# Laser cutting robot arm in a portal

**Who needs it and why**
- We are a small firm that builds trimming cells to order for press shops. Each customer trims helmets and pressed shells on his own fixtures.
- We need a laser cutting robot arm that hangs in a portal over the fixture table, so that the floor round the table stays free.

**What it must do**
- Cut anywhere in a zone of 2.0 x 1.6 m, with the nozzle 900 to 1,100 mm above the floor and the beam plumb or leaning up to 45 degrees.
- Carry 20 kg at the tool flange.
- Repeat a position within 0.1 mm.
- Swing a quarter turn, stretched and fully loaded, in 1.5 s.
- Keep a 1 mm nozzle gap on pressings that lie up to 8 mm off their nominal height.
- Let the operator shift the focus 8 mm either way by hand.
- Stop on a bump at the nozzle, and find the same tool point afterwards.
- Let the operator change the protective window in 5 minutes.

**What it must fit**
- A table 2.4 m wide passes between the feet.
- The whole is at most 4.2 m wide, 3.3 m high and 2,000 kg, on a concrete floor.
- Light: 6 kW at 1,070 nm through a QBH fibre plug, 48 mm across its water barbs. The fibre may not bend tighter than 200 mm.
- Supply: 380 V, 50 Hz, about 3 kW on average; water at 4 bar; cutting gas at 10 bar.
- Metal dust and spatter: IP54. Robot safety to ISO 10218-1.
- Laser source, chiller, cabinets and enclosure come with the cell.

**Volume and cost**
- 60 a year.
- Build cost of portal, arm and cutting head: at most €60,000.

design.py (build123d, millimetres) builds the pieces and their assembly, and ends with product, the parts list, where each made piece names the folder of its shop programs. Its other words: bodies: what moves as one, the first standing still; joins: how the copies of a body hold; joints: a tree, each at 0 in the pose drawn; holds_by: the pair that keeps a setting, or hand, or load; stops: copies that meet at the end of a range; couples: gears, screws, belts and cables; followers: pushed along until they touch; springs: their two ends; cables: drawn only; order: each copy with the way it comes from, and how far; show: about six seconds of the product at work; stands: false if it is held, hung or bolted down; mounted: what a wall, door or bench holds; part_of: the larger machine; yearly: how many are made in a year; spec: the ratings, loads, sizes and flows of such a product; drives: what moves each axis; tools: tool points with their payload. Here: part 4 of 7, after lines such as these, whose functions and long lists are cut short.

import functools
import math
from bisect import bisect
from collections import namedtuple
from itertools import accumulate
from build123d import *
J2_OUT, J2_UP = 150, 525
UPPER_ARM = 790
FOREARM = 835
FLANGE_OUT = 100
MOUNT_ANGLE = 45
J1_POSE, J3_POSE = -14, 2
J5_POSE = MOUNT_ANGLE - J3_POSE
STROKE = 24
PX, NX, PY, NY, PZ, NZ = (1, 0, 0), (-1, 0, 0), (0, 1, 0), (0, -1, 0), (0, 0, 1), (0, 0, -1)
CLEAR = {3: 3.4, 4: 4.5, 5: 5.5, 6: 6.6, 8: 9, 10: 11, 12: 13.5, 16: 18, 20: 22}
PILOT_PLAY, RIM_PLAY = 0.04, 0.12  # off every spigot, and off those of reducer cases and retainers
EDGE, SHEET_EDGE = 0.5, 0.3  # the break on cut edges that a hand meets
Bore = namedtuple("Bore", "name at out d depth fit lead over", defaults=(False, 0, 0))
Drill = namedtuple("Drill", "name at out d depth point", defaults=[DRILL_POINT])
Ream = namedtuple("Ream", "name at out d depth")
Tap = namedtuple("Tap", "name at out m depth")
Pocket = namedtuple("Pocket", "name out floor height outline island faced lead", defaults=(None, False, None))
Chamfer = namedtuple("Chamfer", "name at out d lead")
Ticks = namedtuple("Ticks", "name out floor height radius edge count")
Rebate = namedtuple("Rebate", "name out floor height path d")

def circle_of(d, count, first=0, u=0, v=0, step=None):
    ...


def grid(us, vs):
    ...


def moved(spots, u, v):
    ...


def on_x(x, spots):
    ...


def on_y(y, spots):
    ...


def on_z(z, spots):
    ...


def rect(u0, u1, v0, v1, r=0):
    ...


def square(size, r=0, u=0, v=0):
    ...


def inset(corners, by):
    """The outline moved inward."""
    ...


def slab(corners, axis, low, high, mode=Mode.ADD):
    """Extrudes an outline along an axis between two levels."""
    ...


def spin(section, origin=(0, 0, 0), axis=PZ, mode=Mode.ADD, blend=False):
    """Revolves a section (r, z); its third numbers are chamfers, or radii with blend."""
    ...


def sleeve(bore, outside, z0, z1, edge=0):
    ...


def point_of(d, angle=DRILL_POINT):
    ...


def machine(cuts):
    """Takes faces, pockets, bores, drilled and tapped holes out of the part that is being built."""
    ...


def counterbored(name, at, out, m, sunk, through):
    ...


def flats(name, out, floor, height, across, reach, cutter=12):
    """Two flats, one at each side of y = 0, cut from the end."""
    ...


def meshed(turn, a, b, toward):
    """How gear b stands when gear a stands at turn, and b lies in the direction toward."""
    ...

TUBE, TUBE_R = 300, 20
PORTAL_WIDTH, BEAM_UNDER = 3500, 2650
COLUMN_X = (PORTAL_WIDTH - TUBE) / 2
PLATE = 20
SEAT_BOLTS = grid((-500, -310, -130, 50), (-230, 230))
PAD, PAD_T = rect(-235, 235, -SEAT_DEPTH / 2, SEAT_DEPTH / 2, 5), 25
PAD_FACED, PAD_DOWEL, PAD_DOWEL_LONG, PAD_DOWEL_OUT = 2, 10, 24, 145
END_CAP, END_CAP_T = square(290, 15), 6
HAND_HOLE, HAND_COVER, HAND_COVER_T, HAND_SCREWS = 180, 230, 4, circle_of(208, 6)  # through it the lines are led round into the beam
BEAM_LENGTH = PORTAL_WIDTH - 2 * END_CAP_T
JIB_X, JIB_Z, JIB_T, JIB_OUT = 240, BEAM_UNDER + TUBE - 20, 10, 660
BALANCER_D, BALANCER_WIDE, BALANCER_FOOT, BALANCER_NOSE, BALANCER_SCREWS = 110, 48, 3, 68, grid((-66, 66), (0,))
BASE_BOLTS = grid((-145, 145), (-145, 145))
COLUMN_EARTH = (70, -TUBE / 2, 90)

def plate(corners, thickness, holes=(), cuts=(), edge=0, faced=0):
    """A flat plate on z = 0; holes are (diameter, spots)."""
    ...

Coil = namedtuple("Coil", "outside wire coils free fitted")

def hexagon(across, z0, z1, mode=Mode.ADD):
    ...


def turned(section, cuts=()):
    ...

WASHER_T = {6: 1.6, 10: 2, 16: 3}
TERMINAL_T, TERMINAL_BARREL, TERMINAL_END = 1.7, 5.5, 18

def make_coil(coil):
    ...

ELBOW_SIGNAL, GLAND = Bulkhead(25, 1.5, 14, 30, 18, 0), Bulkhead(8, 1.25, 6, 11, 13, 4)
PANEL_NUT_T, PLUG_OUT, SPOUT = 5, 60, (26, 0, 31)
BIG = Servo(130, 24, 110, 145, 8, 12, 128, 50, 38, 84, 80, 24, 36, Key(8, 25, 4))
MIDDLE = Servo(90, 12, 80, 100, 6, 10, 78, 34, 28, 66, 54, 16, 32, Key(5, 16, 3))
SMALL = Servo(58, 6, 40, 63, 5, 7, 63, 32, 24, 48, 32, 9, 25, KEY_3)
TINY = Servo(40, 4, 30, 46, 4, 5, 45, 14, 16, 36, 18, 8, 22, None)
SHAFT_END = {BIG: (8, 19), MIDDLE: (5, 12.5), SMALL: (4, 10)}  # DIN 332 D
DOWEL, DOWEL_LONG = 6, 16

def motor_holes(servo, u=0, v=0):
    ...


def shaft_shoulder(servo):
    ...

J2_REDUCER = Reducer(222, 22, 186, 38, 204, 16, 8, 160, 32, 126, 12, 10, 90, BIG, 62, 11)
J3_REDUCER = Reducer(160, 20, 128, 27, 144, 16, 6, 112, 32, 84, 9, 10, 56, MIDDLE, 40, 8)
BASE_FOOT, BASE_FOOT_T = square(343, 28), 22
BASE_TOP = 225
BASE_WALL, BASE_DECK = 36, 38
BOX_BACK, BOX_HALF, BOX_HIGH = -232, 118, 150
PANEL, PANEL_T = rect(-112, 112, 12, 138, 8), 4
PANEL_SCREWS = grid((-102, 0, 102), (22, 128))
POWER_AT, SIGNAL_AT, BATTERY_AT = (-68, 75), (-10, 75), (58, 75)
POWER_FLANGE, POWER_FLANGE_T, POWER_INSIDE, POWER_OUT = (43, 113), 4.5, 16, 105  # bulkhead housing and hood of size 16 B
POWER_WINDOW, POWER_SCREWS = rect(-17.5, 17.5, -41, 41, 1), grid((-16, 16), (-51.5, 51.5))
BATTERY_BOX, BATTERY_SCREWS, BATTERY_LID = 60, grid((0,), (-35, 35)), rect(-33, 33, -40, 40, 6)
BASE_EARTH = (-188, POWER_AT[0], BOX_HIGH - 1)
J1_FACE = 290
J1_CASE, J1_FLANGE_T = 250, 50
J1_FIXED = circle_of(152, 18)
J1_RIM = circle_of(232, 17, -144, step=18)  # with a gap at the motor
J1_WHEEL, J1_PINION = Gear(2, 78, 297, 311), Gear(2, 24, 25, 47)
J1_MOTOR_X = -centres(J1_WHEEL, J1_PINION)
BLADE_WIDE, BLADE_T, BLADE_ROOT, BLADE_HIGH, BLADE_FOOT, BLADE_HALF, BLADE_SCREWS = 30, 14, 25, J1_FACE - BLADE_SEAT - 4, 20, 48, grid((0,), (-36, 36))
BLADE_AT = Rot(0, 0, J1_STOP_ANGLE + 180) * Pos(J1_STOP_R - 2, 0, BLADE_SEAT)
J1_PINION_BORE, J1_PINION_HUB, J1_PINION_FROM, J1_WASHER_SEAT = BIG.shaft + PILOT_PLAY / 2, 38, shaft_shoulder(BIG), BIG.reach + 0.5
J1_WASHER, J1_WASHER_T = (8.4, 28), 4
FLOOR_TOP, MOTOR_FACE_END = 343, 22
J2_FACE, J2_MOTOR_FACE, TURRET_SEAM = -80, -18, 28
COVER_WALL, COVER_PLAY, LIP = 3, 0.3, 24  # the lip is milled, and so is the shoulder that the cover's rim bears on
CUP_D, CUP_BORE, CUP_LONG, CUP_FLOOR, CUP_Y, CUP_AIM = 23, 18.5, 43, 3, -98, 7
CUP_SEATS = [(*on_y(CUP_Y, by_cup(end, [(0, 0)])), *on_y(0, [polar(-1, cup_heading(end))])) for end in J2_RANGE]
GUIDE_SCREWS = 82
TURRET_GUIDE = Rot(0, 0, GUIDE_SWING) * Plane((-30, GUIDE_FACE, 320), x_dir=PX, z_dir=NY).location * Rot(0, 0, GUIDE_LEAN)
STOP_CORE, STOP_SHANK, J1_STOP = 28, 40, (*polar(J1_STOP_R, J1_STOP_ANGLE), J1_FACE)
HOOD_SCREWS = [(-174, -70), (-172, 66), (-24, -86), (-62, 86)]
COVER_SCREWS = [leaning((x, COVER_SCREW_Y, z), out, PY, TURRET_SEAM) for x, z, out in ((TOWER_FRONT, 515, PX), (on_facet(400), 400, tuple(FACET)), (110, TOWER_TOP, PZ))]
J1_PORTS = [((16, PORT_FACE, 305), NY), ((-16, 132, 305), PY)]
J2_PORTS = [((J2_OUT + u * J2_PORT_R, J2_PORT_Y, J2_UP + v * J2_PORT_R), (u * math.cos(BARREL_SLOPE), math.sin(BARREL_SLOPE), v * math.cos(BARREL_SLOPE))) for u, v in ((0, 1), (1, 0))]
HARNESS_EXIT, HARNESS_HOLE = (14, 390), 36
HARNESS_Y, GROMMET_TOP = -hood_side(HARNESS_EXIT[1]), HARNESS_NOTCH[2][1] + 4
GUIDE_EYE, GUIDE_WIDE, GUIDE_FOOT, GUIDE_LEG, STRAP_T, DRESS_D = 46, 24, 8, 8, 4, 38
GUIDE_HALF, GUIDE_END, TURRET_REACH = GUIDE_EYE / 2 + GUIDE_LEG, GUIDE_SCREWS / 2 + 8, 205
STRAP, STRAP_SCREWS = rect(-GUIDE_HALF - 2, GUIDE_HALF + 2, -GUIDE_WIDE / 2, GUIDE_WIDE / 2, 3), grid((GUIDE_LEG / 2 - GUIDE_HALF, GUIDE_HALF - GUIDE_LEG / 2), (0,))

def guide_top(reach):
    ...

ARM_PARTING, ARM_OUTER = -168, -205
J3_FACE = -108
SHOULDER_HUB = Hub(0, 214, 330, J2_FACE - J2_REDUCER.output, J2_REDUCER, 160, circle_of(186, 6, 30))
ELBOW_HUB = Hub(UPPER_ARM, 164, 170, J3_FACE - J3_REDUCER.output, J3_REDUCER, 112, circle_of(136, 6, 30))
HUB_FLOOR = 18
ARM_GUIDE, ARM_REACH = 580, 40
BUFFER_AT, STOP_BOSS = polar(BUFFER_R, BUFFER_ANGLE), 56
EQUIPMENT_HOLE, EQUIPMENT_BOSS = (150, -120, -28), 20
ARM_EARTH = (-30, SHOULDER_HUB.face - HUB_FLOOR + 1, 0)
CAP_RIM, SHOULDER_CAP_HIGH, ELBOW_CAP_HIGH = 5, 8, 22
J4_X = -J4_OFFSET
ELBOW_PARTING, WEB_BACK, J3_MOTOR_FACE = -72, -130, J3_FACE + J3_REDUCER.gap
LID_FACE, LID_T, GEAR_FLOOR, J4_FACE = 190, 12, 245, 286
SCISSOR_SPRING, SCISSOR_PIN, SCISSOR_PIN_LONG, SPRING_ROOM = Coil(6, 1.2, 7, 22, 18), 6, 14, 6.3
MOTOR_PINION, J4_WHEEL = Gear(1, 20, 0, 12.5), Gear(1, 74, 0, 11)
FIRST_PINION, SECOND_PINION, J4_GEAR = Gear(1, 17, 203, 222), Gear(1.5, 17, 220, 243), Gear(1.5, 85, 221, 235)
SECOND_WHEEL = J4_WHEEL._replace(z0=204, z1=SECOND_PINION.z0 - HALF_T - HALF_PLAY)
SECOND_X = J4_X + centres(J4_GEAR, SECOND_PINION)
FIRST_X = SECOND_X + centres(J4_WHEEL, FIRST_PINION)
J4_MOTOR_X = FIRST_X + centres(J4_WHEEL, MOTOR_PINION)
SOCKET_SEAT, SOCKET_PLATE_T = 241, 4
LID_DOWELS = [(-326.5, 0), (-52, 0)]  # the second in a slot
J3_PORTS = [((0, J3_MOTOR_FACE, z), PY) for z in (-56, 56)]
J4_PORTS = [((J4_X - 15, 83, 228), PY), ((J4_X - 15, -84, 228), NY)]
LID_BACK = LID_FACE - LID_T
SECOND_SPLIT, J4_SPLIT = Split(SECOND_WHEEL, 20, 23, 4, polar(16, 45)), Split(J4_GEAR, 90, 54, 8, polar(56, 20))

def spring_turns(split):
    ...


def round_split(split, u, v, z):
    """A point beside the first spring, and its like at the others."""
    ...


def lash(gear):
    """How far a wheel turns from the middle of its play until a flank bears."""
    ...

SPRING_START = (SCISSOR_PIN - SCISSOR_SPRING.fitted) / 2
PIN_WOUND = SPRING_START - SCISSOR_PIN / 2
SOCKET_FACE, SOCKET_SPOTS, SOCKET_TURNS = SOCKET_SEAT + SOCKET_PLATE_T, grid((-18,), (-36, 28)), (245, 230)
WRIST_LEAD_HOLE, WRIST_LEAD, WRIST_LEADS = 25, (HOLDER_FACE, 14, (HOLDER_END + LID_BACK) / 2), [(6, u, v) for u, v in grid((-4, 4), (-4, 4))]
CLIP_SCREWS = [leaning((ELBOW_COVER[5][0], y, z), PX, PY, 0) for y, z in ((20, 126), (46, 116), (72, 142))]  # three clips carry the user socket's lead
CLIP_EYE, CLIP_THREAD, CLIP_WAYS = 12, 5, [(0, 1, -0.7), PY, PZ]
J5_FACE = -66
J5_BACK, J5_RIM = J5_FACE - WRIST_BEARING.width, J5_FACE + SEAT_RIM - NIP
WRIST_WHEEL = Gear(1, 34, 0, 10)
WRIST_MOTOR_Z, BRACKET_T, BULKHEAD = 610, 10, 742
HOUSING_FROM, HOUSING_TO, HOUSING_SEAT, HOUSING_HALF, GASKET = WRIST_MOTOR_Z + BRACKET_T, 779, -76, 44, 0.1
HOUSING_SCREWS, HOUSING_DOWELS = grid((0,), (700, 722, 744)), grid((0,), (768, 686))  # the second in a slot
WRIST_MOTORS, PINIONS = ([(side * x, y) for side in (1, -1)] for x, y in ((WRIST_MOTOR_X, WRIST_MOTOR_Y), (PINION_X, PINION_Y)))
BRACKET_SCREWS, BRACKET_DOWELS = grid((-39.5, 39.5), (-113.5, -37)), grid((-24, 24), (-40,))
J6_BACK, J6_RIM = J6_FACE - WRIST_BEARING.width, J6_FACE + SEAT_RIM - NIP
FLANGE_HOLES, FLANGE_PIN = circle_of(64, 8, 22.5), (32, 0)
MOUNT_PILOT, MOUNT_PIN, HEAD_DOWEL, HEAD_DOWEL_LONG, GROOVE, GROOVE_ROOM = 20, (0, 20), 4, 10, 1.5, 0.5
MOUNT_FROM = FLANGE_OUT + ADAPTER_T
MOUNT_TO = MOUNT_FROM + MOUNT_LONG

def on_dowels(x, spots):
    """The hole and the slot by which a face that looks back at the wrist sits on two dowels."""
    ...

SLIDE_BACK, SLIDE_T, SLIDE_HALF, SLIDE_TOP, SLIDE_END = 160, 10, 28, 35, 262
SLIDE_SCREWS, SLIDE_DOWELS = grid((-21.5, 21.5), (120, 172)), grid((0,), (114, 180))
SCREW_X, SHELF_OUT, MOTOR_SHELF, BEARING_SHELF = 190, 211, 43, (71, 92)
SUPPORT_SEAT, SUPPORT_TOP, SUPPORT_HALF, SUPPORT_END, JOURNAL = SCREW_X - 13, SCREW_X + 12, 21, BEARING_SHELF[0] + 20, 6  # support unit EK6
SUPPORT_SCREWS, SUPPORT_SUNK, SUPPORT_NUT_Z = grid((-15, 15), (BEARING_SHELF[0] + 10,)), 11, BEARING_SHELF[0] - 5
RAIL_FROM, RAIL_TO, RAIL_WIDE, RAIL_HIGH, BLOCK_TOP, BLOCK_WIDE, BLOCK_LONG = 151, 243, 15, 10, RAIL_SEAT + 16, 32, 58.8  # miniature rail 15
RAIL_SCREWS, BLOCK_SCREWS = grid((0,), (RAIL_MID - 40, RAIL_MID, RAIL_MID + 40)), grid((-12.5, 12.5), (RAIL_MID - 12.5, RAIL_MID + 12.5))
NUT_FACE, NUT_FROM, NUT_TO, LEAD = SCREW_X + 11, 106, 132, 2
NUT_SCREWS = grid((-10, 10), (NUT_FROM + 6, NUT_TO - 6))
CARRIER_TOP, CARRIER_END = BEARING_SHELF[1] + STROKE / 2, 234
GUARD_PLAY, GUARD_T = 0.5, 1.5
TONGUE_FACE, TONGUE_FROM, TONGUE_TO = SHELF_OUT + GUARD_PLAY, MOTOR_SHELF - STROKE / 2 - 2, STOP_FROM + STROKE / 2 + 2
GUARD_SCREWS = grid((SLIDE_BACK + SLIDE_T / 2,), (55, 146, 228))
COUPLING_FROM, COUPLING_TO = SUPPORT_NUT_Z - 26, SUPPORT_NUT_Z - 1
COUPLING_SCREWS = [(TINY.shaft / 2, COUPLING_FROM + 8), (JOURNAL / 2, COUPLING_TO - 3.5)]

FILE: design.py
def support_spindle(play):
    """The inner rings of the support unit with the ridge of their bearings."""
    middle = (BEARING_SHELF[0] + SUPPORT_END) / 2
    return [(JOURNAL / 2, BEARING_SHELF[0]), (6 + play, BEARING_SHELF[0]), (6 + play, middle - 2), (8 + play, middle), (6 + play, middle + 2), (6 + play, SUPPORT_END), (JOURNAL / 2, SUPPORT_END)]


def make_support_block():
    with BuildPart() as block:
        slab(rect(SUPPORT_SEAT, SUPPORT_TOP, -SUPPORT_HALF, SUPPORT_HALF), PZ, BEARING_SHELF[0], SUPPORT_END)
        spin([(0, BEARING_SHELF[0]), *support_spindle(0.1)[1:-1], (0, SUPPORT_END)], (SCREW_X, 0, 0), mode=Mode.SUBTRACT)
        machine(counterbored("screw", on_x(SUPPORT_TOP, SUPPORT_SCREWS), PX, 5, SUPPORT_SUNK, SUPPORT_TOP - SUPPORT_SEAT))
    return block.part


def make_support_spindle():
    """With its lock nut, which draws the screw's shoulder against it."""
    return turned([(JOURNAL / 2, SUPPORT_NUT_Z), (6, SUPPORT_NUT_Z, 0.5), *support_spindle(0)[2:]])


def make_ball_screw():
    top, end = SLIDE_TOP + TINY.reach + 1, NUT_TO + STROKE / 2 + 4
    return turned([(0, top), (JOURNAL / 2, top, 0.4), (JOURNAL / 2, SUPPORT_END), (5, SUPPORT_END), (5, end, 0.5), (0, end)])


def make_ball_nut():
    with BuildPart() as nut:
        slab(rect(2 * SCREW_X - NUT_FACE, NUT_FACE, -15, 15, 2), PZ, NUT_FROM, NUT_TO)
        machine([Bore("screw", [(SCREW_X, 0, NUT_TO)], PZ, 10.1, NUT_TO - NUT_FROM), Tap("screws", on_x(NUT_FACE, NUT_SCREWS), PX, 4, 8)])
    return nut.part


def make_coupling():
    middle = SLIDE_TOP + TINY.reach + 0.5
    return turned([(TINY.shaft / 2, COUPLING_FROM), (9.5, COUPLING_FROM, 0.5), (9.5, COUPLING_TO, 0.5), (JOURNAL / 2, COUPLING_TO), (JOURNAL / 2, middle), (TINY.shaft / 2, middle)],
                  [Bore("set screws", [(9.5, 0, z) for _, z in COUPLING_SCREWS], PX, 3, 8)])


HEAD_X, HEAD_SIZE, HEAD_TOP, HEAD_END = 248, 56, 120, 246
HEAD_BACK, HEAD_FRONT = HEAD_X - HEAD_SIZE / 2, HEAD_X + HEAD_SIZE / 2
HEAD_SCREWS, HEAD_DOWELS, CARRIAGE_SUNK = grid((-23, 23), (140, 190)), grid((22,), (152, 226)), 19
CARRIER_OUTLINE = rect(GUARD_PLAY - SLIDE_HALF, SLIDE_HALF - GUARD_PLAY, TONGUE_FROM, TONGUE_TO, 3)
CARRIER_CUTS = [
    *counterbored("nut screw", on_x(HEAD_BACK, NUT_SCREWS), PX, 4, 9, HEAD_BACK - NUT_FACE),
    *counterbored("carriage screw", on_x(HEAD_BACK, BLOCK_SCREWS), PX, 3, CARRIAGE_SUNK, HEAD_BACK - BLOCK_TOP),
    Tap("head screws", on_x(HEAD_BACK, HEAD_SCREWS), PX, 4, 12),
    Ream("head dowels", on_x(HEAD_BACK, HEAD_DOWELS), PX, HEAD_DOWEL, HEAD_DOWEL_LONG / 2),
    Pocket("relief", PX, NUT_FACE + 5, HEAD_BACK - NUT_FACE, rect(-17, 17, NUT_TO + 2, CARRIER_END - 6, 8)),
    *(Pocket("tongue", NX, TONGUE_FACE, 30, rect(-42, 42, *span, 10)) for span in ((TONGUE_FROM - 12, CARRIER_TOP), (CARRIER_END, TONGUE_TO + 12))),
    Pocket("nut face", NX, NUT_FACE, 20, rect(-42, 42, CARRIER_TOP - 12, 162, 10)),
    Pocket("carriage groove", NX, BLOCK_TOP, GROOVE + 1, rect(-BLOCK_WIDE / 2, BLOCK_WIDE / 2 + GROOVE_ROOM, 150, CARRIER_END + 12, 10)),
]


def make_head_carrier():
    with BuildPart() as carrier:
        slab(CARRIER_OUTLINE, PX, BLOCK_TOP - GROOVE, HEAD_BACK)
        machine(CARRIER_CUTS)
    return carrier.part


GUARD = rect(SLIDE_BACK, HEAD_BACK - 1, SLIDE_TOP, SLIDE_END, 3)


def make_slide_guard():
    return plate(GUARD, GUARD_T, [(CLEAR[3], GUARD_SCREWS)], edge=SHEET_EDGE)


# ---------------------------------------------------------------- cutting head
CELL_D, CELL_FROM, CELL_TO, BEAM_BORE, GAS_BORE = 38, 156, 188, 26, 22
LENS_D, LENS_EDGE, LENS_GAP, RING_THREAD, RING_T = 30, 4, 6, 32, 4
END_SCREWS, TUBE_SCREWS = circle_of(49, 4, 45), circle_of(59, 4, 45)
DRAWER_Z, DRAWER_WIDE, DRAWER_HIGH, DRAWER_DEEP, DRAWER_LEAD = 211, 42, 14, 47, 0.8
SLOT_ROOF, SLOT_FLOOR = DRAWER_Z - DRAWER_HIGH / 2, DRAWER_Z + DRAWER_HIGH / 2
DRAWER_SCREWS = grid((-24.5, 24.5), (DRAWER_Z,))
WATER, GAS_Z = (HEAD_X + 23.5, 156), 228
CENTRING, CENTRING_OFF, CENTRING_Z = 0.75, 14, 177
CENTRING_SCREWS = grid((HEAD_X - CENTRING_OFF, HEAD_X + CENTRING_OFF), (CENTRING_Z,))  # from each side; their chamfers meet the cell's groove on its diagonals, and keep it on its shoulder
STEM_PILOT, STEM_PILOT_LONG = 26, 9
BOX_FROM, BOX_TO, BOX_WIDE, BOX_OUT = HEAD_TOP, 200, HEAD_SIZE, 26
BOARD_Z, BOARD_LONG, BOARD_WIDE, BOARD_T, SPACER = (BOX_FROM + BOX_TO) / 2, 52, 38, 1.6, 5
BOARD_HOLES = grid((-15, 15), (-22, 22))
BOARD_SCREWS = [(u, BOARD_Z + v) for u, v in BOARD_HOLES]
BOX_SCREWS = grid((0,), (BOX_FROM + 6, BOX_TO - 6))
HEAD_OUTLINE = square(HEAD_SIZE, 0, HEAD_X)


def drawer_outline(play):
    """Its upper corners are rounder than its lower ones, so that the drawer goes in one way up only."""
    half = DRAWER_WIDE / 2 - play
    return [(half, SLOT_FLOOR - play, 5 - play), (-half, SLOT_FLOOR - play, 5 - play), (-half, SLOT_ROOF + play, 8 - play), (half, SLOT_ROOF + play, 8 - play)]


HEAD_CUTS = [
    Bore("lens bore", [(HEAD_X, 0, HEAD_TOP)], NZ, CELL_D, CELL_TO - HEAD_TOP, True, 0.5),
    Bore("beam bore", [(HEAD_X, 0, CELL_TO)], NZ, BEAM_BORE, SLOT_ROOF - CELL_TO + 0.5),
    Chamfer("edge under the window seal", [(HEAD_X, 0, SLOT_FLOOR)], NZ, GAS_BORE, 0.5),
    Tap("collimator screws", on_z(HEAD_TOP, [(HEAD_X + u, v) for u, v in TUBE_SCREWS]), NZ, 3, 8),
    Bore("stem pilot", [(HEAD_X, 0, HEAD_END)], PZ, STEM_PILOT, STEM_PILOT_LONG + 1, True, 1),
    Bore("gas bore", [(HEAD_X, 0, HEAD_END - STEM_PILOT_LONG - 1)], PZ, GAS_BORE, HEAD_END - STEM_PILOT_LONG - SLOT_FLOOR),
    Tap("nozzle flange screws", on_z(HEAD_END, [(HEAD_X + u, v) for u, v in END_SCREWS]), PZ, 3, 8),
    Pocket("drawer slot", PX, HEAD_FRONT - DRAWER_DEEP, DRAWER_DEEP + 1, drawer_outline(0), lead=(HEAD_FRONT, DRAWER_LEAD)),
    *counterbored("mounting screw", on_x(HEAD_FRONT, HEAD_SCREWS), PX, 4, 6, HEAD_SIZE), *on_dowels(HEAD_BACK, HEAD_DOWELS),
    Tap("front screws", on_x(HEAD_FRONT, DRAWER_SCREWS + BOARD_SCREWS), PX, 3, 7),
    Tap("box screws", on_x(HEAD_FRONT, BOX_SCREWS), PX, 3, 5.5),
    *(cut for out in (PY, NY) for cut in (
        Tap("water port", on_y(out[1] * HEAD_SIZE / 2, [WATER]), out, 5, 6), Drill("water passage", on_y(out[1] * HEAD_SIZE / 2, [WATER]), out, 4, 29),
        Tap("centring screws", on_y(out[1] * HEAD_SIZE / 2, CENTRING_SCREWS), out, 4, 18))),
    Tap("gas port", on_y(HEAD_SIZE / 2, [(HEAD_X, GAS_Z)]), PY, 5, 6), Drill("gas passage", on_y(HEAD_SIZE / 2, [(HEAD_X, GAS_Z)]), PY, 4, 19),
]


def make_head_body():
    with BuildPart() as body:
        slab(HEAD_OUTLINE, PZ, HEAD_TOP, HEAD_END)
        machine(HEAD_CUTS)
    return body.part


def lens_seat(shoulder, mouth):
    """The inside of a lens holder from its mouth: thread for the ring, seat, shoulder."""
    way = math.copysign(1, mouth - shoulder)
    step = shoulder + way * (2 * LENS_EDGE + LENS_GAP - 3)
    return [(RING_THREAD / 2, mouth), (RING_THREAD / 2, step), (LENS_D / 2 + 0.05, step), (LENS_D / 2 + 0.05, shoulder), (BEAM_BORE / 2, shoulder)]


# The graduated ring screws along the tube, 2 a turn. A spring holds the pins of the collimator's cell against the ring's shoulder, and an O-ring keeps the setting.
# Moving the collimator 4 each way moves the focus 9
LENS_STACK = 2 * LENS_EDGE + LENS_GAP
TUBE_TOP, TUBE_FLANGE, COLLIMATOR_Z, UPPER_WINDOW_Z, WINDOW_D, WINDOW_T, SOCKET_THREAD = 30, 6, 100, 46, 28, 4, 32
SOCKET_PILOT, SOCKET_THREAD_Z, WINDOW_O_RING, SQUEEZED = 33, (TUBE_TOP + 3, UPPER_WINDOW_Z - 2), (24, 2), 1.6
FOCUS_TRAVEL, FOCUS_THREAD, FOCUS_PITCH, FOCUS_THREAD_END = 8, 42, 2, 66
SLIDER_D, SLIDER_FROM, SLIDER_TO, FOCUS_PIN, FOCUS_PIN_LONG, FOCUS_PIN_Z = 35, 80, 122, 4, 10, 86
COLLAR_D, COLLAR_FROM, FOCUS_O_RING, FOCUS_O_RING_Z = 46, 96, (42, 2), 101
COLLAR_GROOVE = (COLLAR_D - 3.3, FOCUS_O_RING_Z - 1.3, FOCUS_O_RING_Z + 1.3)
TUBE_FOOT, SLIDER_ROOM = HEAD_TOP - TUBE_FLANGE, SLIDER_FROM - FOCUS_TRAVEL / 2 - 2
COLLIMATOR = [(SOCKET_PILOT / 2, TUBE_TOP, 0.3), (FOCUS_THREAD / 2, TUBE_TOP, 1.3), (FOCUS_THREAD / 2, COLLAR_FROM), (COLLAR_D / 2 - 0.05, COLLAR_FROM, 0.5), (COLLAR_D / 2 - 0.05, TUBE_FOOT), (33, TUBE_FOOT), (33, HEAD_TOP),
              ((CELL_D - PILOT_PLAY) / 2, HEAD_TOP), ((CELL_D - PILOT_PLAY) / 2, HEAD_TOP + 4, 0.4), (SLIDER_D / 2, HEAD_TOP + 4, 0.4), (SLIDER_D / 2, SLIDER_ROOM), (12, SLIDER_ROOM), (12, UPPER_WINDOW_Z + WINDOW_T),
              (WINDOW_D / 2 + 0.05, UPPER_WINDOW_Z + WINDOW_T), (WINDOW_D / 2 + 0.05, SOCKET_THREAD_Z[1]), (SOCKET_THREAD / 2, SOCKET_THREAD_Z[1]), (SOCKET_THREAD / 2, SOCKET_THREAD_Z[0]), (SOCKET_PILOT / 2, SOCKET_THREAD_Z[0])]
PIN_SLOT = rect(-FOCUS_PIN / 2 - 0.03, FOCUS_PIN / 2 + 0.03, FOCUS_PIN_Z - (FOCUS_TRAVEL + FOCUS_PIN) / 2, FOCUS_PIN_Z + (FOCUS_TRAVEL + FOCUS_PIN) / 2, FOCUS_PIN / 2)
TUBE_FLATS = flats("flange flat", PZ, TUBE_FOOT - 0.5, TUBE_FLANGE + 1, HEAD_SIZE, 26)
COLLIMATOR_CUTS = [Drill("screw holes", on_z(HEAD_TOP, TUBE_SCREWS), PZ, CLEAR[3], TUBE_FLANGE + 1), *TUBE_FLATS, *(flat._replace(path=[p[::-1] for p in flat.path]) for flat in TUBE_FLATS),
                   *(Pocket("pin slot", out, out[1] * (SLIDER_D / 2 - 1), 6, PIN_SLOT) for out in (PY, NY)),
                   Rebate("index line", PX, COLLAR_D / 2 - 0.35, 1, grid((0,), (FOCUS_O_RING_Z + 3, TUBE_FOOT - 3)), 1)]
FOCUS_RING_D, FOCUS_RING_FROM, FOCUS_RING_TO = 52, TUBE_TOP + FOCUS_TRAVEL / 2, TUBE_FOOT - FOCUS_TRAVEL / 2
FOCUS_NUT_END, FOCUS_KNURL = FOCUS_THREAD_END - FOCUS_TRAVEL, (44, 72)
FOCUS_RING = [(FOCUS_THREAD / 2, FOCUS_RING_FROM), (FOCUS_RING_D / 2, FOCUS_RING_FROM, 1), (FOCUS_RING_D / 2, FOCUS_RING_TO), (COLLAR_D / 2, FOCUS_RING_TO, 0.8), (COLLAR_D / 2, FOCUS_PIN_Z - FOCUS_PIN / 2),
              (FOCUS_THREAD / 2 + 0.2, FOCUS_PIN_Z - FOCUS_PIN / 2), (FOCUS_THREAD / 2 + 0.2, FOCUS_NUT_END), (FOCUS_THREAD / 2, FOCUS_NUT_END)]
FOCUS_RING_CUTS = [Ticks("scale", PZ, FOCUS_RING_TO - 2.5, 3, FOCUS_RING_D / 2, FOCUS_RING_D / 2, 18)]  # 0.25 of focus each
SLIDER_R, SLIDER_BORE = (SLIDER_D - PILOT_PLAY) / 2, 25
SLIDER = [(SLIDER_BORE / 2, SLIDER_FROM), (SLIDER_R, SLIDER_FROM, 0.5), (SLIDER_R, SLIDER_TO, 0.2), *lens_seat(COLLIMATOR_Z, SLIDER_TO)[:4], (SLIDER_BORE / 2, COLLIMATOR_Z)]
SLIDER_CUTS = [Ream("pin holes", [(0, SLIDER_R, FOCUS_PIN_Z)], PY, FOCUS_PIN, SLIDER_D + 0.5)]
FOCUS_SPRING = Coil(34.5, 1.8, 3, 50, CELL_FROM - SLIDER_TO)
FOCUS_Z, CELL_R = CELL_TO - 6, CELL_D / 2 - CENTRING
CELL_GROOVE = (34, CENTRING_Z - 2.2, CENTRING_Z + 2.05)
CENTRING_TIP = CELL_GROOVE[0] / math.sqrt(2) - (CENTRING_OFF - 2) - 0.48
LENS_CELL = [(BEAM_BORE / 2, CELL_TO, 0.3), (CELL_R, CELL_TO, 0.5), (CELL_R, CELL_FROM, 0.5), *lens_seat(FOCUS_Z, CELL_FROM)]
LENS_SPACER = sleeve(27, LENS_D, 0, LENS_GAP)


def make_collimator_tube():
    with BuildPart() as tube:
        spin(COLLIMATOR)
        spin(sleeve(COLLAR_GROOVE[0], COLLAR_D, *COLLAR_GROOVE[1:]), mode=Mode.SUBTRACT)
        machine(COLLIMATOR_CUTS)
    return tube.part


def make_focus_ring():
    """Its knurl is not drawn"""
    return turned(FOCUS_RING, FOCUS_RING_CUTS)


def make_collimator_cell():
    return turned(SLIDER, SLIDER_CUTS)


def make_focus_spring():
    return make_coil(FOCUS_SPRING)


def make_lens_cell():
    with BuildPart() as cell:
        spin(LENS_CELL)
        spin(sleeve(CELL_GROOVE[0], CELL_D, *CELL_GROOVE[1:]), mode=Mode.SUBTRACT)
    return cell.part


def make_lens_spacer():
    return turned(LENS_SPACER)


# Two lenses of 200 collimate the light from the fibre's end; two of 300 bring it to a focus 1 below the nozzle
COLLIMATOR_F, FOCUS_F, INDEX, FIBRE_END = 200, 300, 1.45, 8.5
MENISCUS, BICONVEX = (-1, 2), (0.5, 0.5)


def make_lens(focal, shares):
    """shares: how much of the power each face gives, first the one toward the focus."""
    r, clear = LENS_D / 2, 12
    front, back = (clear ** 2 * share / (2 * (INDEX - 1) * focal) for share in shares)
    with BuildPart() as lens:
        with BuildSketch(Plane.XZ):
            with BuildLine():
                TangentArc((0, -front), (clear, 0), tangent=(1, 0))
                Polyline((clear, 0), (r, 0), (r, LENS_EDGE), (clear, LENS_EDGE))
                TangentArc((0, LENS_EDGE + back), (clear, LENS_EDGE), tangent=(1, 0))
                Line((0, -front), (0, LENS_EDGE + back))
            make_face()
        revolve(axis=Axis.Z)
    return lens.part


def make_lens_ring():
    return turned(sleeve(BEAM_BORE, RING_THREAD, 0, RING_T))


def make_window():
    return turned(sleeve(0, WINDOW_D, 0, WINDOW_T, 0.2))


SEAL_D, SEAL_T, SEAL_PRESS = 30, 3, 0.1


def make_window_seal():
    """It is pressed into the drawer, and keeps the window there."""
    return turned([(11.5, 0), (SEAL_D / 2, 0, 0.3), (SEAL_D / 2, SEAL_T, 0.5), (11.5, SEAL_T, 0.5)])


DRAWER_PLAY, DRAWER_FRONT = 0.05, 5
DRAWER_UNDER = SLOT_FLOOR - DRAWER_PLAY
DRAWER_OUTLINE = rect(-HEAD_SIZE / 2, HEAD_SIZE / 2, SLOT_ROOF - 2, SLOT_FLOOR + 2, 3)
KNOB_AT, KNOB_THREAD = (HEAD_FRONT + DRAWER_FRONT, 0, DRAWER_Z), 8
DRAWER_CUTS = [
    Pocket("tongue", NX, HEAD_FRONT, DRAWER_DEEP, inset(drawer_outline(0), -18), drawer_outline(DRAWER_PLAY)),
    Drill("screw holes", on_x(HEAD_FRONT + DRAWER_FRONT, DRAWER_SCREWS), PX, CLEAR[3], DRAWER_FRONT + 0.5),
    Tap("knob", [KNOB_AT], PX, 4, KNOB_THREAD + 1.5),
    Bore("seal seat", [(HEAD_X, 0, DRAWER_UNDER)], PZ, SEAL_D - SEAL_PRESS, SEAL_T, True, 0.3),
    Bore("window seat", [(HEAD_X, 0, DRAWER_UNDER - SEAL_T)], PZ, WINDOW_D + 0.1, WINDOW_T - DRAWER_PLAY),
    Bore("beam hole", [(HEAD_X, 0, SLOT_FLOOR - SEAL_T - WINDOW_T)], PZ, 23, DRAWER_HIGH - SEAL_T - WINDOW_T + 0.5),
]


def make_drawer_knob():
    return turned([(0, -KNOB_THREAD), (2, -KNOB_THREAD, 0.4), (2, 0), (4, 0), (4, 6), (8, 6, 0.4), (8, 9.5, 0.4), (0, 9.5)])


def make_window_drawer():
    with BuildPart() as drawer:
        slab(DRAWER_OUTLINE, PX, HEAD_FRONT - DRAWER_DEEP + 1, HEAD_FRONT + DRAWER_FRONT)
        machine(DRAWER_CUTS)
    return drawer.part


def drilled_steps(steps, bore):
    """The cones that two drills (diameter, end) leave above a narrower bore."""
    return [p for (d, z), less in zip(steps[::-1], (bore, steps[1][0])) for p in ((less / 2, z + point_of(d - less)), (d / 2, z))]


# The ceramic carries the nozzle's signal to an insulated contact in the stem, and that to the triaxial socket; the earthed stem screens both
NOZZLE_FLANGE_T, STEM_END, STEM_THREAD, STEM_BODY = 8, 290, 24, 40
STEM_TOP, STEM_SHOULDER, STEM_O_RING, STEM_O_RING_Z = HEAD_END - STEM_PILOT_LONG, HEAD_END + NOZZLE_FLANGE_T, (22, 2), HEAD_END - 4.5
STEM_GROOVE = (STEM_PILOT - 3.3, STEM_O_RING_Z - 1.3, STEM_O_RING_Z + 1.3)
STEM_BORES, STEM_BORE = [(18, STEM_SHOULDER - 4), (13, STEM_END - 15)], 10
STEM = [(STEM_BORES[0][0] / 2, STEM_TOP), ((STEM_PILOT - PILOT_PLAY) / 2, STEM_TOP, 0.5), ((STEM_PILOT - PILOT_PLAY) / 2, HEAD_END), (HEAD_SIZE / 2, HEAD_END, 0.3), (HEAD_SIZE / 2, STEM_SHOULDER, 0.5), (STEM_BODY / 2, STEM_SHOULDER),
        (STEM_BODY / 2, STEM_SHOULDER + 13), (STEM_THREAD / 2, STEM_SHOULDER + 22), (STEM_THREAD / 2, STEM_END, 0.7), (STEM_BORE / 2, STEM_END), *drilled_steps(STEM_BORES, STEM_BORE)]
CONTACT_R, CONTACT_D, CONTACT_PLAY, CONTACT_LONG, CERAMIC_PIN = 9.2, 3, 0.1, 30, (2, 3)
SIGNAL_SEAT, SIGNAL_THREAD, SIGNAL_OUT = (0, 0.6 - STEM_BODY / 2, STEM_END - CONTACT_LONG + 1.5), 6, 14
STEM_CUTS = [Drill("screw holes", on_z(HEAD_END, END_SCREWS), NZ, CLEAR[3], NOZZLE_FLANGE_T + 1), Drill("contact hole", [(0, -CONTACT_R, STEM_END)], PZ, CONTACT_D, CONTACT_LONG),
             Drill("pin hole", [(0, CONTACT_R, STEM_END)], PZ, CERAMIC_PIN[0] + 0.2, CERAMIC_PIN[1] + 1), Bore("socket seat", [SIGNAL_SEAT], NY, 9, 0, over=1), Tap("signal socket", [SIGNAL_SEAT], NY, 6, SIGNAL_THREAD + 1.5)]
CERAMIC_END, CERAMIC_O_RING, CERAMIC_GROOVE, NOZZLE_THREAD, NOZZLE_TIP, NOZZLE_BORE = 304, (11, 1.5), 1.2, 11, 328, 1.5
CERAMIC_NUT = [(STEM_THREAD / 2, STEM_END - 7), (15, STEM_END - 7, 0.7), (15, STEM_END + 7, 1.5), (9, STEM_END + 7), (9, STEM_END + 4), (STEM_THREAD / 2, STEM_END + 4)]
NOZZLE_STEPS = [(6, NOZZLE_TIP - 10), (3, NOZZLE_TIP - 2.5)]
NOZZLE = [(3, CERAMIC_END - 7), (NOZZLE_THREAD / 2, CERAMIC_END - 7, 0.6), (NOZZLE_THREAD / 2, CERAMIC_END), (8, CERAMIC_END, 0.3), (8, CERAMIC_END + 5), (2, NOZZLE_TIP), (NOZZLE_BORE / 2, NOZZLE_TIP), *drilled_steps(NOZZLE_STEPS, NOZZLE_BORE)]
NOZZLE_CUTS = flats("spanner flat", PZ, CERAMIC_END - 0.5, 12, 14, 10, 6)


def make_nozzle_stem():
    with BuildPart() as stem:
        spin(STEM)
        spin(sleeve(STEM_GROOVE[0], STEM_PILOT, *STEM_GROOVE[1:]), mode=Mode.SUBTRACT)
        machine(STEM_CUTS)
    return stem.part


def make_sensor_contact():
    return turned(sleeve(0, CONTACT_D - CONTACT_PLAY, 0, CONTACT_LONG, 0.3))


def make_sensor_socket():
    """With its plug; the pin bears on the contact."""
    tip = SIGNAL_SEAT[1] + CONTACT_R + (CONTACT_D - CONTACT_PLAY) / 2
    return turned([(0, tip), (0.75, tip), (0.75, -SIGNAL_THREAD), (3, -SIGNAL_THREAD, 0.4), (3, 0), (4, 0), (4, SIGNAL_OUT - 4), (2.5, SIGNAL_OUT), (0, SIGNAL_OUT)])


def make_ceramic_nut():
    return turned(CERAMIC_NUT)


def make_ceramic():
    with BuildPart() as ceramic:
        spin([(4, STEM_END), (11, STEM_END), (11, STEM_END + 4), (8.8, STEM_END + 4), (8.8, CERAMIC_END), (NOZZLE_THREAD / 2, CERAMIC_END), (NOZZLE_THREAD / 2, CERAMIC_END - 8), (4, CERAMIC_END - 8)])
        spin(sleeve(sum(CERAMIC_O_RING) - 2, sum(CERAMIC_O_RING) + 2, STEM_END, STEM_END + CERAMIC_GROOVE), mode=Mode.SUBTRACT)
        spin(sleeve(0, CERAMIC_PIN[0], STEM_END - CERAMIC_PIN[1], STEM_END + 1, 0.3), (0, CONTACT_R, 0))
    return ceramic.part


def make_nozzle():
    return turned(NOZZLE, NOZZLE_CUTS)


FIBRE_TOP, SOCKET_TOP, BARB_Z, BARB_OUT = -118, -22, -48, 24


def make_fibre_socket():
    """QBH receptacle. Its pilot centres it and its shoulder seats on the tube; its nose only squeezes the O-ring that holds the window."""
    pilot, nose, end = (SOCKET_PILOT - PILOT_PLAY) / 2, UPPER_WINDOW_Z - SQUEEZED, SOCKET_THREAD_Z[1] - 3
    return turned([(8, SOCKET_TOP), (18, SOCKET_TOP, 1.5), (18, -4, 1), (15, -4), (15, 6), (20, 6, 1), (20, TUBE_TOP - 6), (23, TUBE_TOP - 6, 1), (23, TUBE_TOP), (pilot, TUBE_TOP), (pilot, SOCKET_THREAD_Z[0] - 0.5),
                   (SOCKET_THREAD / 2, SOCKET_THREAD_Z[0] - 0.5), (SOCKET_THREAD / 2, end), (13.9, end), (13.9, nose), (10, nose), (10, FIBRE_END + 1), (8, FIBRE_END + 1)])


def make_fibre_plug():
    """QBH plug with its two water barbs."""
    with BuildPart() as plug:
        spin([(0, FIBRE_TOP), (5, FIBRE_TOP), (8, FIBRE_TOP + 30), (11, FIBRE_TOP + 34), (11, SOCKET_TOP), (7.98, SOCKET_TOP), (7.98, FIBRE_END), (0, FIBRE_END)])
        spin(sleeve(0, 8, -BARB_OUT, BARB_OUT, 0.5), (0, 0, BARB_Z), PY)
    return plug.part


FITTING_OUT = 19


def make_fitting():
    with BuildPart() as fitting:
        spin([(0, -4), (2.5, -4, 0.4), (2.5, 0), (5.9, 0), (5.9, FITTING_OUT - 2.5), (3.8, FITTING_OUT - 2.5), (3.8, FITTING_OUT - 1), (5.5, FITTING_OUT - 1), (5.5, FITTING_OUT), (0, FITTING_OUT)])
        hexagon(12, 0, 4)
        spin(sleeve(0, 2.5, -4, FITTING_OUT), mode=Mode.SUBTRACT)
        spin(sleeve(0, 6, 2, FITTING_OUT), mode=Mode.SUBTRACT)
    return fitting.part


# The box is of metal, and screens the board
BOX_OUTLINE, BOX_WALL, BOX_END = rect(-BOX_WIDE / 2, BOX_WIDE / 2, BOX_FROM, BOX_TO, 6), 4, 11
GLANDS = [((HEAD_FRONT + 15, -14, BOX_FROM), NZ), ((HEAD_FRONT + 15, -BOX_WIDE / 2, BOX_TO - 22), NY)]
BOX_CUTS = [Pocket("board room", NX, HEAD_FRONT + BOX_OUT - 2.5, BOX_OUT, rect(BOX_WALL - BOX_WIDE / 2, BOX_WIDE / 2 - BOX_WALL, BOX_FROM + BOX_END, BOX_TO - BOX_END, 5)),
            *counterbored("screw", on_x(HEAD_FRONT + BOX_OUT, BOX_SCREWS), PX, 3, 5.5, BOX_OUT)]
BOX_JIG = [Tap("gland", [point], out, GLAND.thread, wall + 2.5) for (point, out), wall in zip(GLANDS, (BOX_END, BOX_WALL))]


def make_sensor_box():
    with BuildPart() as box:
        slab(BOX_OUTLINE, PX, HEAD_FRONT, HEAD_FRONT + BOX_OUT)
        machine(BOX_CUTS + BOX_JIG)
    return box.part


def make_sensor_board():
    return plate(rect(-BOARD_WIDE / 2, BOARD_WIDE / 2, -BOARD_LONG / 2, BOARD_LONG / 2, 1), BOARD_T, [(3.2, BOARD_HOLES)])


def make_spacer():
    return turned(sleeve(3.2, 6, 0, SPACER))


# ---------------------------------------------------------------- places
WORLD = Location()
BASE = Pos(0, 0, BEAM_UNDER - PAD_T + PAD_FACED) * Rot(180, 0, 0) * Rot(0, 0, 90)
TURRET = BASE * Rot(0, 0, J1_POSE)
ARM = TURRET * Pos(J2_OUT, 0, J2_UP)
ELBOW = ARM * Pos(UPPER_ARM, 0, 0) * Rot(0, J3_POSE, 0)
FORE = ELBOW * Pos(J4_X, 0, 0)
PRONG = FORE * Pos(0, 0, FOREARM)
WRIST = PRONG * Rot(0, J5_POSE, 0)
PIVOT = WRIST * Rot(90, 0, 0)
HEAD = WRIST * Rot(0, -MOUNT_ANGLE, 0)
BEAM_LINE = HEAD * Pos(HEAD_X, 0, 0)
SIDES = (-1, 1)
COLUMNS = [Pos(side * COLUMN_X, 0, 0) * Rot(0, 0, 90 - 90 * side) for side in SIDES]


def put(link, point, out=PZ, x=None):
    """A place on a link whose z looks out and whose x looks along x."""
    out = Vector(out)
    x = Vector(x or (PY if abs(out.X) > 0.5 else PX))
    return link * Plane(point, x_dir=x - out * x.dot(out), z_dir=out).location


def upright(link, point, along, thickness):
    """A place for a plate that stands on its x edge, centred on the point."""
    normal = Vector(along).cross(Vector(PZ))
    return put(link, Vector(point) - normal * (thickness / 2), tuple(normal), along)


def at(link, point=(0, 0, 0)):
    return list((link * Pos(point)).position)


def way(link, direction):
    return list((link * Pos(direction)).position - link.position)


PANEL_AT = put(BASE, (BOX_BACK - PANEL_T, 0, 0), PX, PY)
END_CAPS = [put(WORLD, (side * BEAM_LENGTH / 2, 0, BEAM_UNDER + TUBE / 2), (side, 0, 0)) for side in SIDES]
JIB_AT = upright(WORLD, (JIB_X, TUBE / 2, JIB_Z), PY, JIB_T)
BALANCER = JIB_AT * Pos(JIB_OUT, 0, JIB_T)
PANEL_FACE = BOX_BACK - PANEL_T
BATTERY = put(BASE, (PANEL_FACE, *BATTERY_AT), NX, PY)
POWER_SOCKET = put(BASE, (PANEL_FACE, *POWER_AT), NX, PY)
J1_MOTOR = put(TURRET, (J1_MOTOR_X, 0, FLOOR_TOP), NZ, PX)
J1_ROTOR = J1_MOTOR * Rot(0, 0, -meshed(0, J1_WHEEL, J1_PINION, 180))
J2_GEARS = put(TURRET, (J2_OUT, J2_FACE, J2_UP), NY)
J2_MOTOR = put(TURRET, (J2_OUT, J2_MOTOR_FACE, J2_UP), NY, NX)
J3_GEARS = put(ELBOW, (0, J3_FACE, 0), NY)
J3_OUTPUT = put(ARM, (UPPER_ARM, J3_FACE, 0), NY)
J3_MOTOR = put(ELBOW, (0, J3_MOTOR_FACE, 0), NY, NX)
SECOND_TURN = meshed(lash(J4_GEAR), J4_GEAR, SECOND_PINION, 0)
FIRST_TURN = meshed(SECOND_TURN + lash(SECOND_WHEEL), SECOND_WHEEL, FIRST_PINION, 0)
J4_SHAFTS = [ELBOW * Pos(FIRST_X, 0, 0) * Rot(0, 0, FIRST_TURN), ELBOW * Pos(SECOND_X, 0, 0) * Rot(0, 0, SECOND_TURN)]
SPLITS = [(J4_SHAFTS[1], SECOND_SPLIT), (FORE, J4_SPLIT)]
HALVES = [link * Rot(0, 0, 2 * lash(split.gear)) for link, split in SPLITS]
SCISSOR_PINS = [link * Pos(p) for link, split in SPLITS for p in round_split(split, 0, PIN_WOUND, split.gear.z1 + SCISSOR_SPRING.outside - SCISSOR_PIN_LONG)]
SCISSOR_SPRINGS = [put(link * turn, (split.radius, SPRING_START, split.gear.z1 + SPRING_ROOM / 2), PY) for link, split in SPLITS for turn in spring_turns(split)]
J4_MOTOR = put(ELBOW, (J4_MOTOR_X, 0, LID_BACK), PZ, PY)
J4_ROTOR = J4_MOTOR * Rot(0, 0, meshed(FIRST_TURN, J4_WHEEL, MOTOR_PINION, 0) - 90)
ELBOW_SOCKETS = [ELBOW * Pos(p) * Rot(0, 0, turn) for p, turn in zip(on_z(SOCKET_FACE, SOCKET_SPOTS), SOCKET_TURNS)]
ELBOW_NUTS = [ELBOW * Pos(p) * Rot(0, 0, 30) for p in on_z(SOCKET_SEAT - PANEL_NUT_T, SOCKET_SPOTS)]
LEAD_GROMMET, LEAD_CLIPS = put(ELBOW, WRIST_LEAD, NX), [put(ELBOW, p, -Vector(out), along) * Pos(0, 0, COVER_WALL) for (p, out), along in zip(CLIP_SCREWS, CLIP_WAYS)]
WRIST_MOTOR = [put(FORE, (*centre, WRIST_MOTOR_Z), PZ, NY) for centre in WRIST_MOTORS]
WRIST_SHAFT = [FORE * Pos(*centre, 0) for centre in PINIONS]
WRIST_ROTOR = [motor * Rot(0, 0, meshed(0, WRIST_WHEEL, MOTOR_PINION, math.degrees(math.atan2(m[1] - p[1], m[0] - p[0]))) + 90) for motor, m, p in zip(WRIST_MOTOR, WRIST_MOTORS, PINIONS)]
SMALL_MOTORS, SMALL_ROTORS = [J4_MOTOR, *WRIST_MOTOR], [J4_ROTOR, *WRIST_ROTOR]
PINION_END = shaft_shoulder(SMALL) + MOTOR_PINION.z1
DOWELS = [put(link, p, out) * Pos(0, 0, -DOWEL_LONG / 2) for link, points, out in (
    (ELBOW, on_z(LID_FACE, LID_DOWELS), PZ), (WRIST, on_z(FLANGE_OUT, [FLANGE_PIN]), PZ), (FORE, on_y(HOUSING_SEAT, HOUSING_DOWELS), PY), (FORE, on_z(HOUSING_FROM, BRACKET_DOWELS), PZ)) for p in points]
SMALL_DOWELS = [put(HEAD, p, PX) * Pos(0, 0, -HEAD_DOWEL_LONG / 2) for p in on_x(SLIDE_BACK, SLIDE_DOWELS) + on_x(HEAD_BACK, HEAD_DOWELS)]

MOUNT_DOWELS = [WRIST * Pos(*MOUNT_PIN, z - HEAD_DOWEL_LONG / 2) for z in (MOUNT_FROM, MOUNT_TO)]
HEIGHT_MOTOR = put(HEAD, (SCREW_X, 0, SLIDE_TOP), PZ, PY)
J5_RETAINER = put(PRONG, (0, J5_FACE, 0), PY)
ROLLER_BEARINGS = [put(PRONG, (0, J5_BACK, 0), PY), WRIST * Pos(0, 0, J6_BACK)]
GUIDES = [TURRET * TURRET_GUIDE, put(ARM, (ARM_GUIDE, ARM_OUTER, 0), NY, PZ)]
EYES = [put(guide, (0, 0, reach), PY) for guide, reach in zip(GUIDES, (TURRET_REACH, ARM_REACH))]
STRAPS = [guide * Pos(0, 0, guide_top(reach)) for guide, reach in zip(GUIDES, (TURRET_REACH, ARM_REACH))]
HARNESS_GROMMETS = [put(TURRET, *on_y(HARNESS_Y, [HARNESS_EXIT]), NY), put(ARM, (0, ARM_OUTER - SHOULDER_CAP_HIGH, 0), NY) * Rot(0, 0, -40), put(ARM, (UPPER_ARM, ARM_OUTER - ELBOW_CAP_HIGH, 0), NY, NX)]
BOARD = put(HEAD, (HEAD_FRONT + SPACER, 0, BOARD_Z), PX, PY)
FITTINGS = [((WATER[0], -HEAD_SIZE / 2, WATER[1]), NY), ((WATER[0], HEAD_SIZE / 2, WATER[1]), PY), ((HEAD_X, HEAD_SIZE / 2, GAS_Z), PY)]
GREASE_PORTS = [[put(link, *port) for port in ports] for link, ports in ((TURRET, J1_PORTS), (TURRET, J2_PORTS), (ELBOW, J3_PORTS), (ELBOW, J4_PORTS))]
NIPPLES, OUTLETS = zip(*GREASE_PORTS)
EARTHS = [put(Pos(-COLUMN_X, 0, PLATE), COLUMN_EARTH, NY, NZ), put(BASE, BASE_EARTH, PZ, NX), put(ARM, ARM_EARTH, NY, PZ)]
OUTPUT_SEATS = [[put(ARM, p, NY) for p in on_y(hub.face - HUB_FLOOR + 1, circle_of(hub.reducer.out_circle, hub.reducer.out_count, 0, hub.x))] for hub in (SHOULDER_HUB, ELBOW_HUB)]
STOP_PINS = [put(ARM, (BUFFER_AT[0], SHOULDER_HUB.face, BUFFER_AT[1]), PY), put(TURRET, J1_STOP, NZ)]
CUPS = [put(TURRET, *seat) for seat in CUP_SEATS]
SCREW_LINE = HEAD * Pos(SCREW_X, 0, 0)
LENS_STACKS = [BEAM_LINE * Pos(0, 0, COLLIMATOR_Z), put(BEAM_LINE, (0, 0, FOCUS_Z), NZ)]
FOCUS_PINS = [put(BEAM_LINE, (0, side * SLIDER_BORE / 2, FOCUS_PIN_Z), (0, side, 0)) for side in SIDES]
GUARDS = [put(HEAD, (0, y, 0), NY) for y in (-SLIDE_HALF, SLIDE_HALF + GUARD_T)]

# Each set of screws: its body, standard, thread, length, and where each head bears. Thread lock also seals the plugs; it is kept off plastics, optics and earth studs.
Screws = namedtuple("Screws", "body standard m length places")
CAP, BUTTON, HEX, SET = "ISO4762", "ISO7380", "ISO4017", "ISO4026"


def screws(body, standard, m, length, link, points, out):
    return Screws(body, standard, m, length, [put(link, p, out) for p in points])


def motor_screws(body, servo, length, *motors):
    return Screws(body, CAP, servo.m, length, [put(motor, p, NZ) for motor in motors for p in on_z(-servo.flange, motor_holes(servo))])


def hub_screws(seats):
    return Screws("upper arm", CAP, 10, 30, [seat * Pos(0, 0, WASHER_T[10]) for seat in seats])


def earth_screws(body, studs):
    return Screws(body, CAP, 6, 12, [stud * Pos(0, 0, TERMINAL_T + WASHER_T[6]) for stud in studs])


def plug_screws(body, ports):
    return Screws(body, SET, 6, 6, list(ports))


def case_screws(body, reducer, length, place):
    return screws(body, CAP, reducer.m, length, place, on_z(reducer.flange - reducer.m - 1, circle_of(reducer.circle, reducer.count)), PZ)


def input_screws(body, reducer, length, place):
    return screws(body, CAP, SHAFT_END[reducer.motor][0], length, place, [(0, 0, reducer.output - 7 - reducer.sunk)], PZ)


def guide_screws(body, guide):
    return screws(body, CAP, 6, 20, guide, on_z(GUIDE_FOOT, circle_of(GUIDE_SCREWS, 2)), PZ)


def strap_screws(body, strap):
    return screws(body, CAP, 4, 12, strap, on_z(STRAP_T, STRAP_SCREWS), PZ)


SCREWS = {
    "Beam bolt, thread lock": Screws("frame", HEX, 20, 40, [column * Pos(x, y, BEAM_UNDER) for column in COLUMNS for x, y in SEAT_BOLTS]),
    "Base bolt, thread lock": screws("frame", HEX, 16, 45, BASE, on_z(BASE_FOOT_T - 1 + WASHER_T[16], BASE_BOLTS), PZ),
    "J1 carrier screw, thread lock": screws("frame", CAP, 8, 50, BASE, on_z(BASE_TOP - BASE_DECK + 2, J1_FIXED), NZ),
    "Earth screw": earth_screws("frame", EARTHS[:2]),
    "Panel screw": screws("frame", CAP, 5, 12, BASE, on_x(PANEL_FACE, PANEL_SCREWS), NX),
    "Battery screw": screws("frame", CAP, 4, 12, BATTERY, on_z(6, BATTERY_SCREWS), PZ),
    "Power socket screw": screws("frame", CAP, 4, 8, POWER_SOCKET, on_z(POWER_FLANGE_T, POWER_SCREWS), PZ),
    "Blade screw, thread lock": screws("frame", CAP, 12, 40, BASE * BLADE_AT, on_z(BLADE_FOOT, BLADE_SCREWS), PZ),
    "Hand hole screw": Screws("frame", CAP, 6, 10, [cap * Pos(p) for cap in END_CAPS for p in on_z(END_CAP_T + HAND_COVER_T, HAND_SCREWS)]),
    "Balancer screw, thread lock": screws("frame", CAP, 6, 12, BALANCER, on_z(BALANCER_FOOT, BALANCER_SCREWS), PZ),
    "J1 rim screw, thread lock": screws("turret", CAP, 8, 65, TURRET, on_z(J1_FACE - J1_FLANGE_T, J1_RIM), NZ),
    "J1 motor screw, thread lock": motor_screws("turret", BIG, 25, J1_MOTOR),
    "J2 case screw, thread lock": case_screws("turret", J2_REDUCER, 30, J2_GEARS),
    "J1 pinion screw, thread lock": screws("J1 rotor", BUTTON, 8, 20, J1_ROTOR, [(0, 0, J1_WASHER_SEAT + J1_WASHER_T)], PZ),
    "J2 input screw, thread lock": input_screws("J2 rotor", J2_REDUCER, 55, J2_GEARS),
    "J3 input screw, thread lock": input_screws("J3 rotor", J3_REDUCER, 35, J3_GEARS),
    "J2 motor screw, thread lock": motor_screws("turret", BIG, 25, J2_MOTOR),
    "Cup screw, thread lock": Screws("turret", BUTTON, 5, 12, [cup * Pos(0, 0, CUP_FLOOR) for cup in CUPS]),
    "Hood screw": screws("turret", CAP, 5, 10, TURRET, on_z(FLOOR_TOP + COVER_WALL, HOOD_SCREWS), PZ),
    "Shoulder cover screw": Screws("turret", BUTTON, 5, 10, [put(TURRET, p, out) for p, out in COVER_SCREWS]),
    "Turret guide screw, thread lock": guide_screws("turret", GUIDES[0]),
    "Turret strap screw": strap_screws("turret", STRAPS[0]),
    "Turret plug, thread lock": plug_screws("turret", OUTLETS[:2]),
    "J2 output screw, thread lock": hub_screws(OUTPUT_SEATS[0]),
    "J3 output screw, thread lock": hub_screws(OUTPUT_SEATS[1]),
    "Cap screw": screws("upper arm", BUTTON, 5, 12, ARM, on_y(ARM_OUTER - CAP_RIM, SHOULDER_HUB.screws + moved(ELBOW_HUB.screws, UPPER_ARM, 0)), NY),
    "Arm guide screw, thread lock": guide_screws("upper arm", GUIDES[1]),
    "Arm strap screw": strap_screws("upper arm", STRAPS[1]),
    "Arm earth screw": earth_screws("upper arm", EARTHS[2:]),
    "Arm plug, thread lock": plug_screws("upper arm", [put(ARM, EQUIPMENT_HOLE, PY)]),
    "J3 case screw, thread lock": case_screws("elbow", J3_REDUCER, 25, J3_GEARS),
    "J3 motor screw, thread lock": motor_screws("elbow", MIDDLE, 20, J3_MOTOR),
    "J4 motor screw, thread lock": motor_screws("elbow", SMALL, 16, J4_MOTOR),
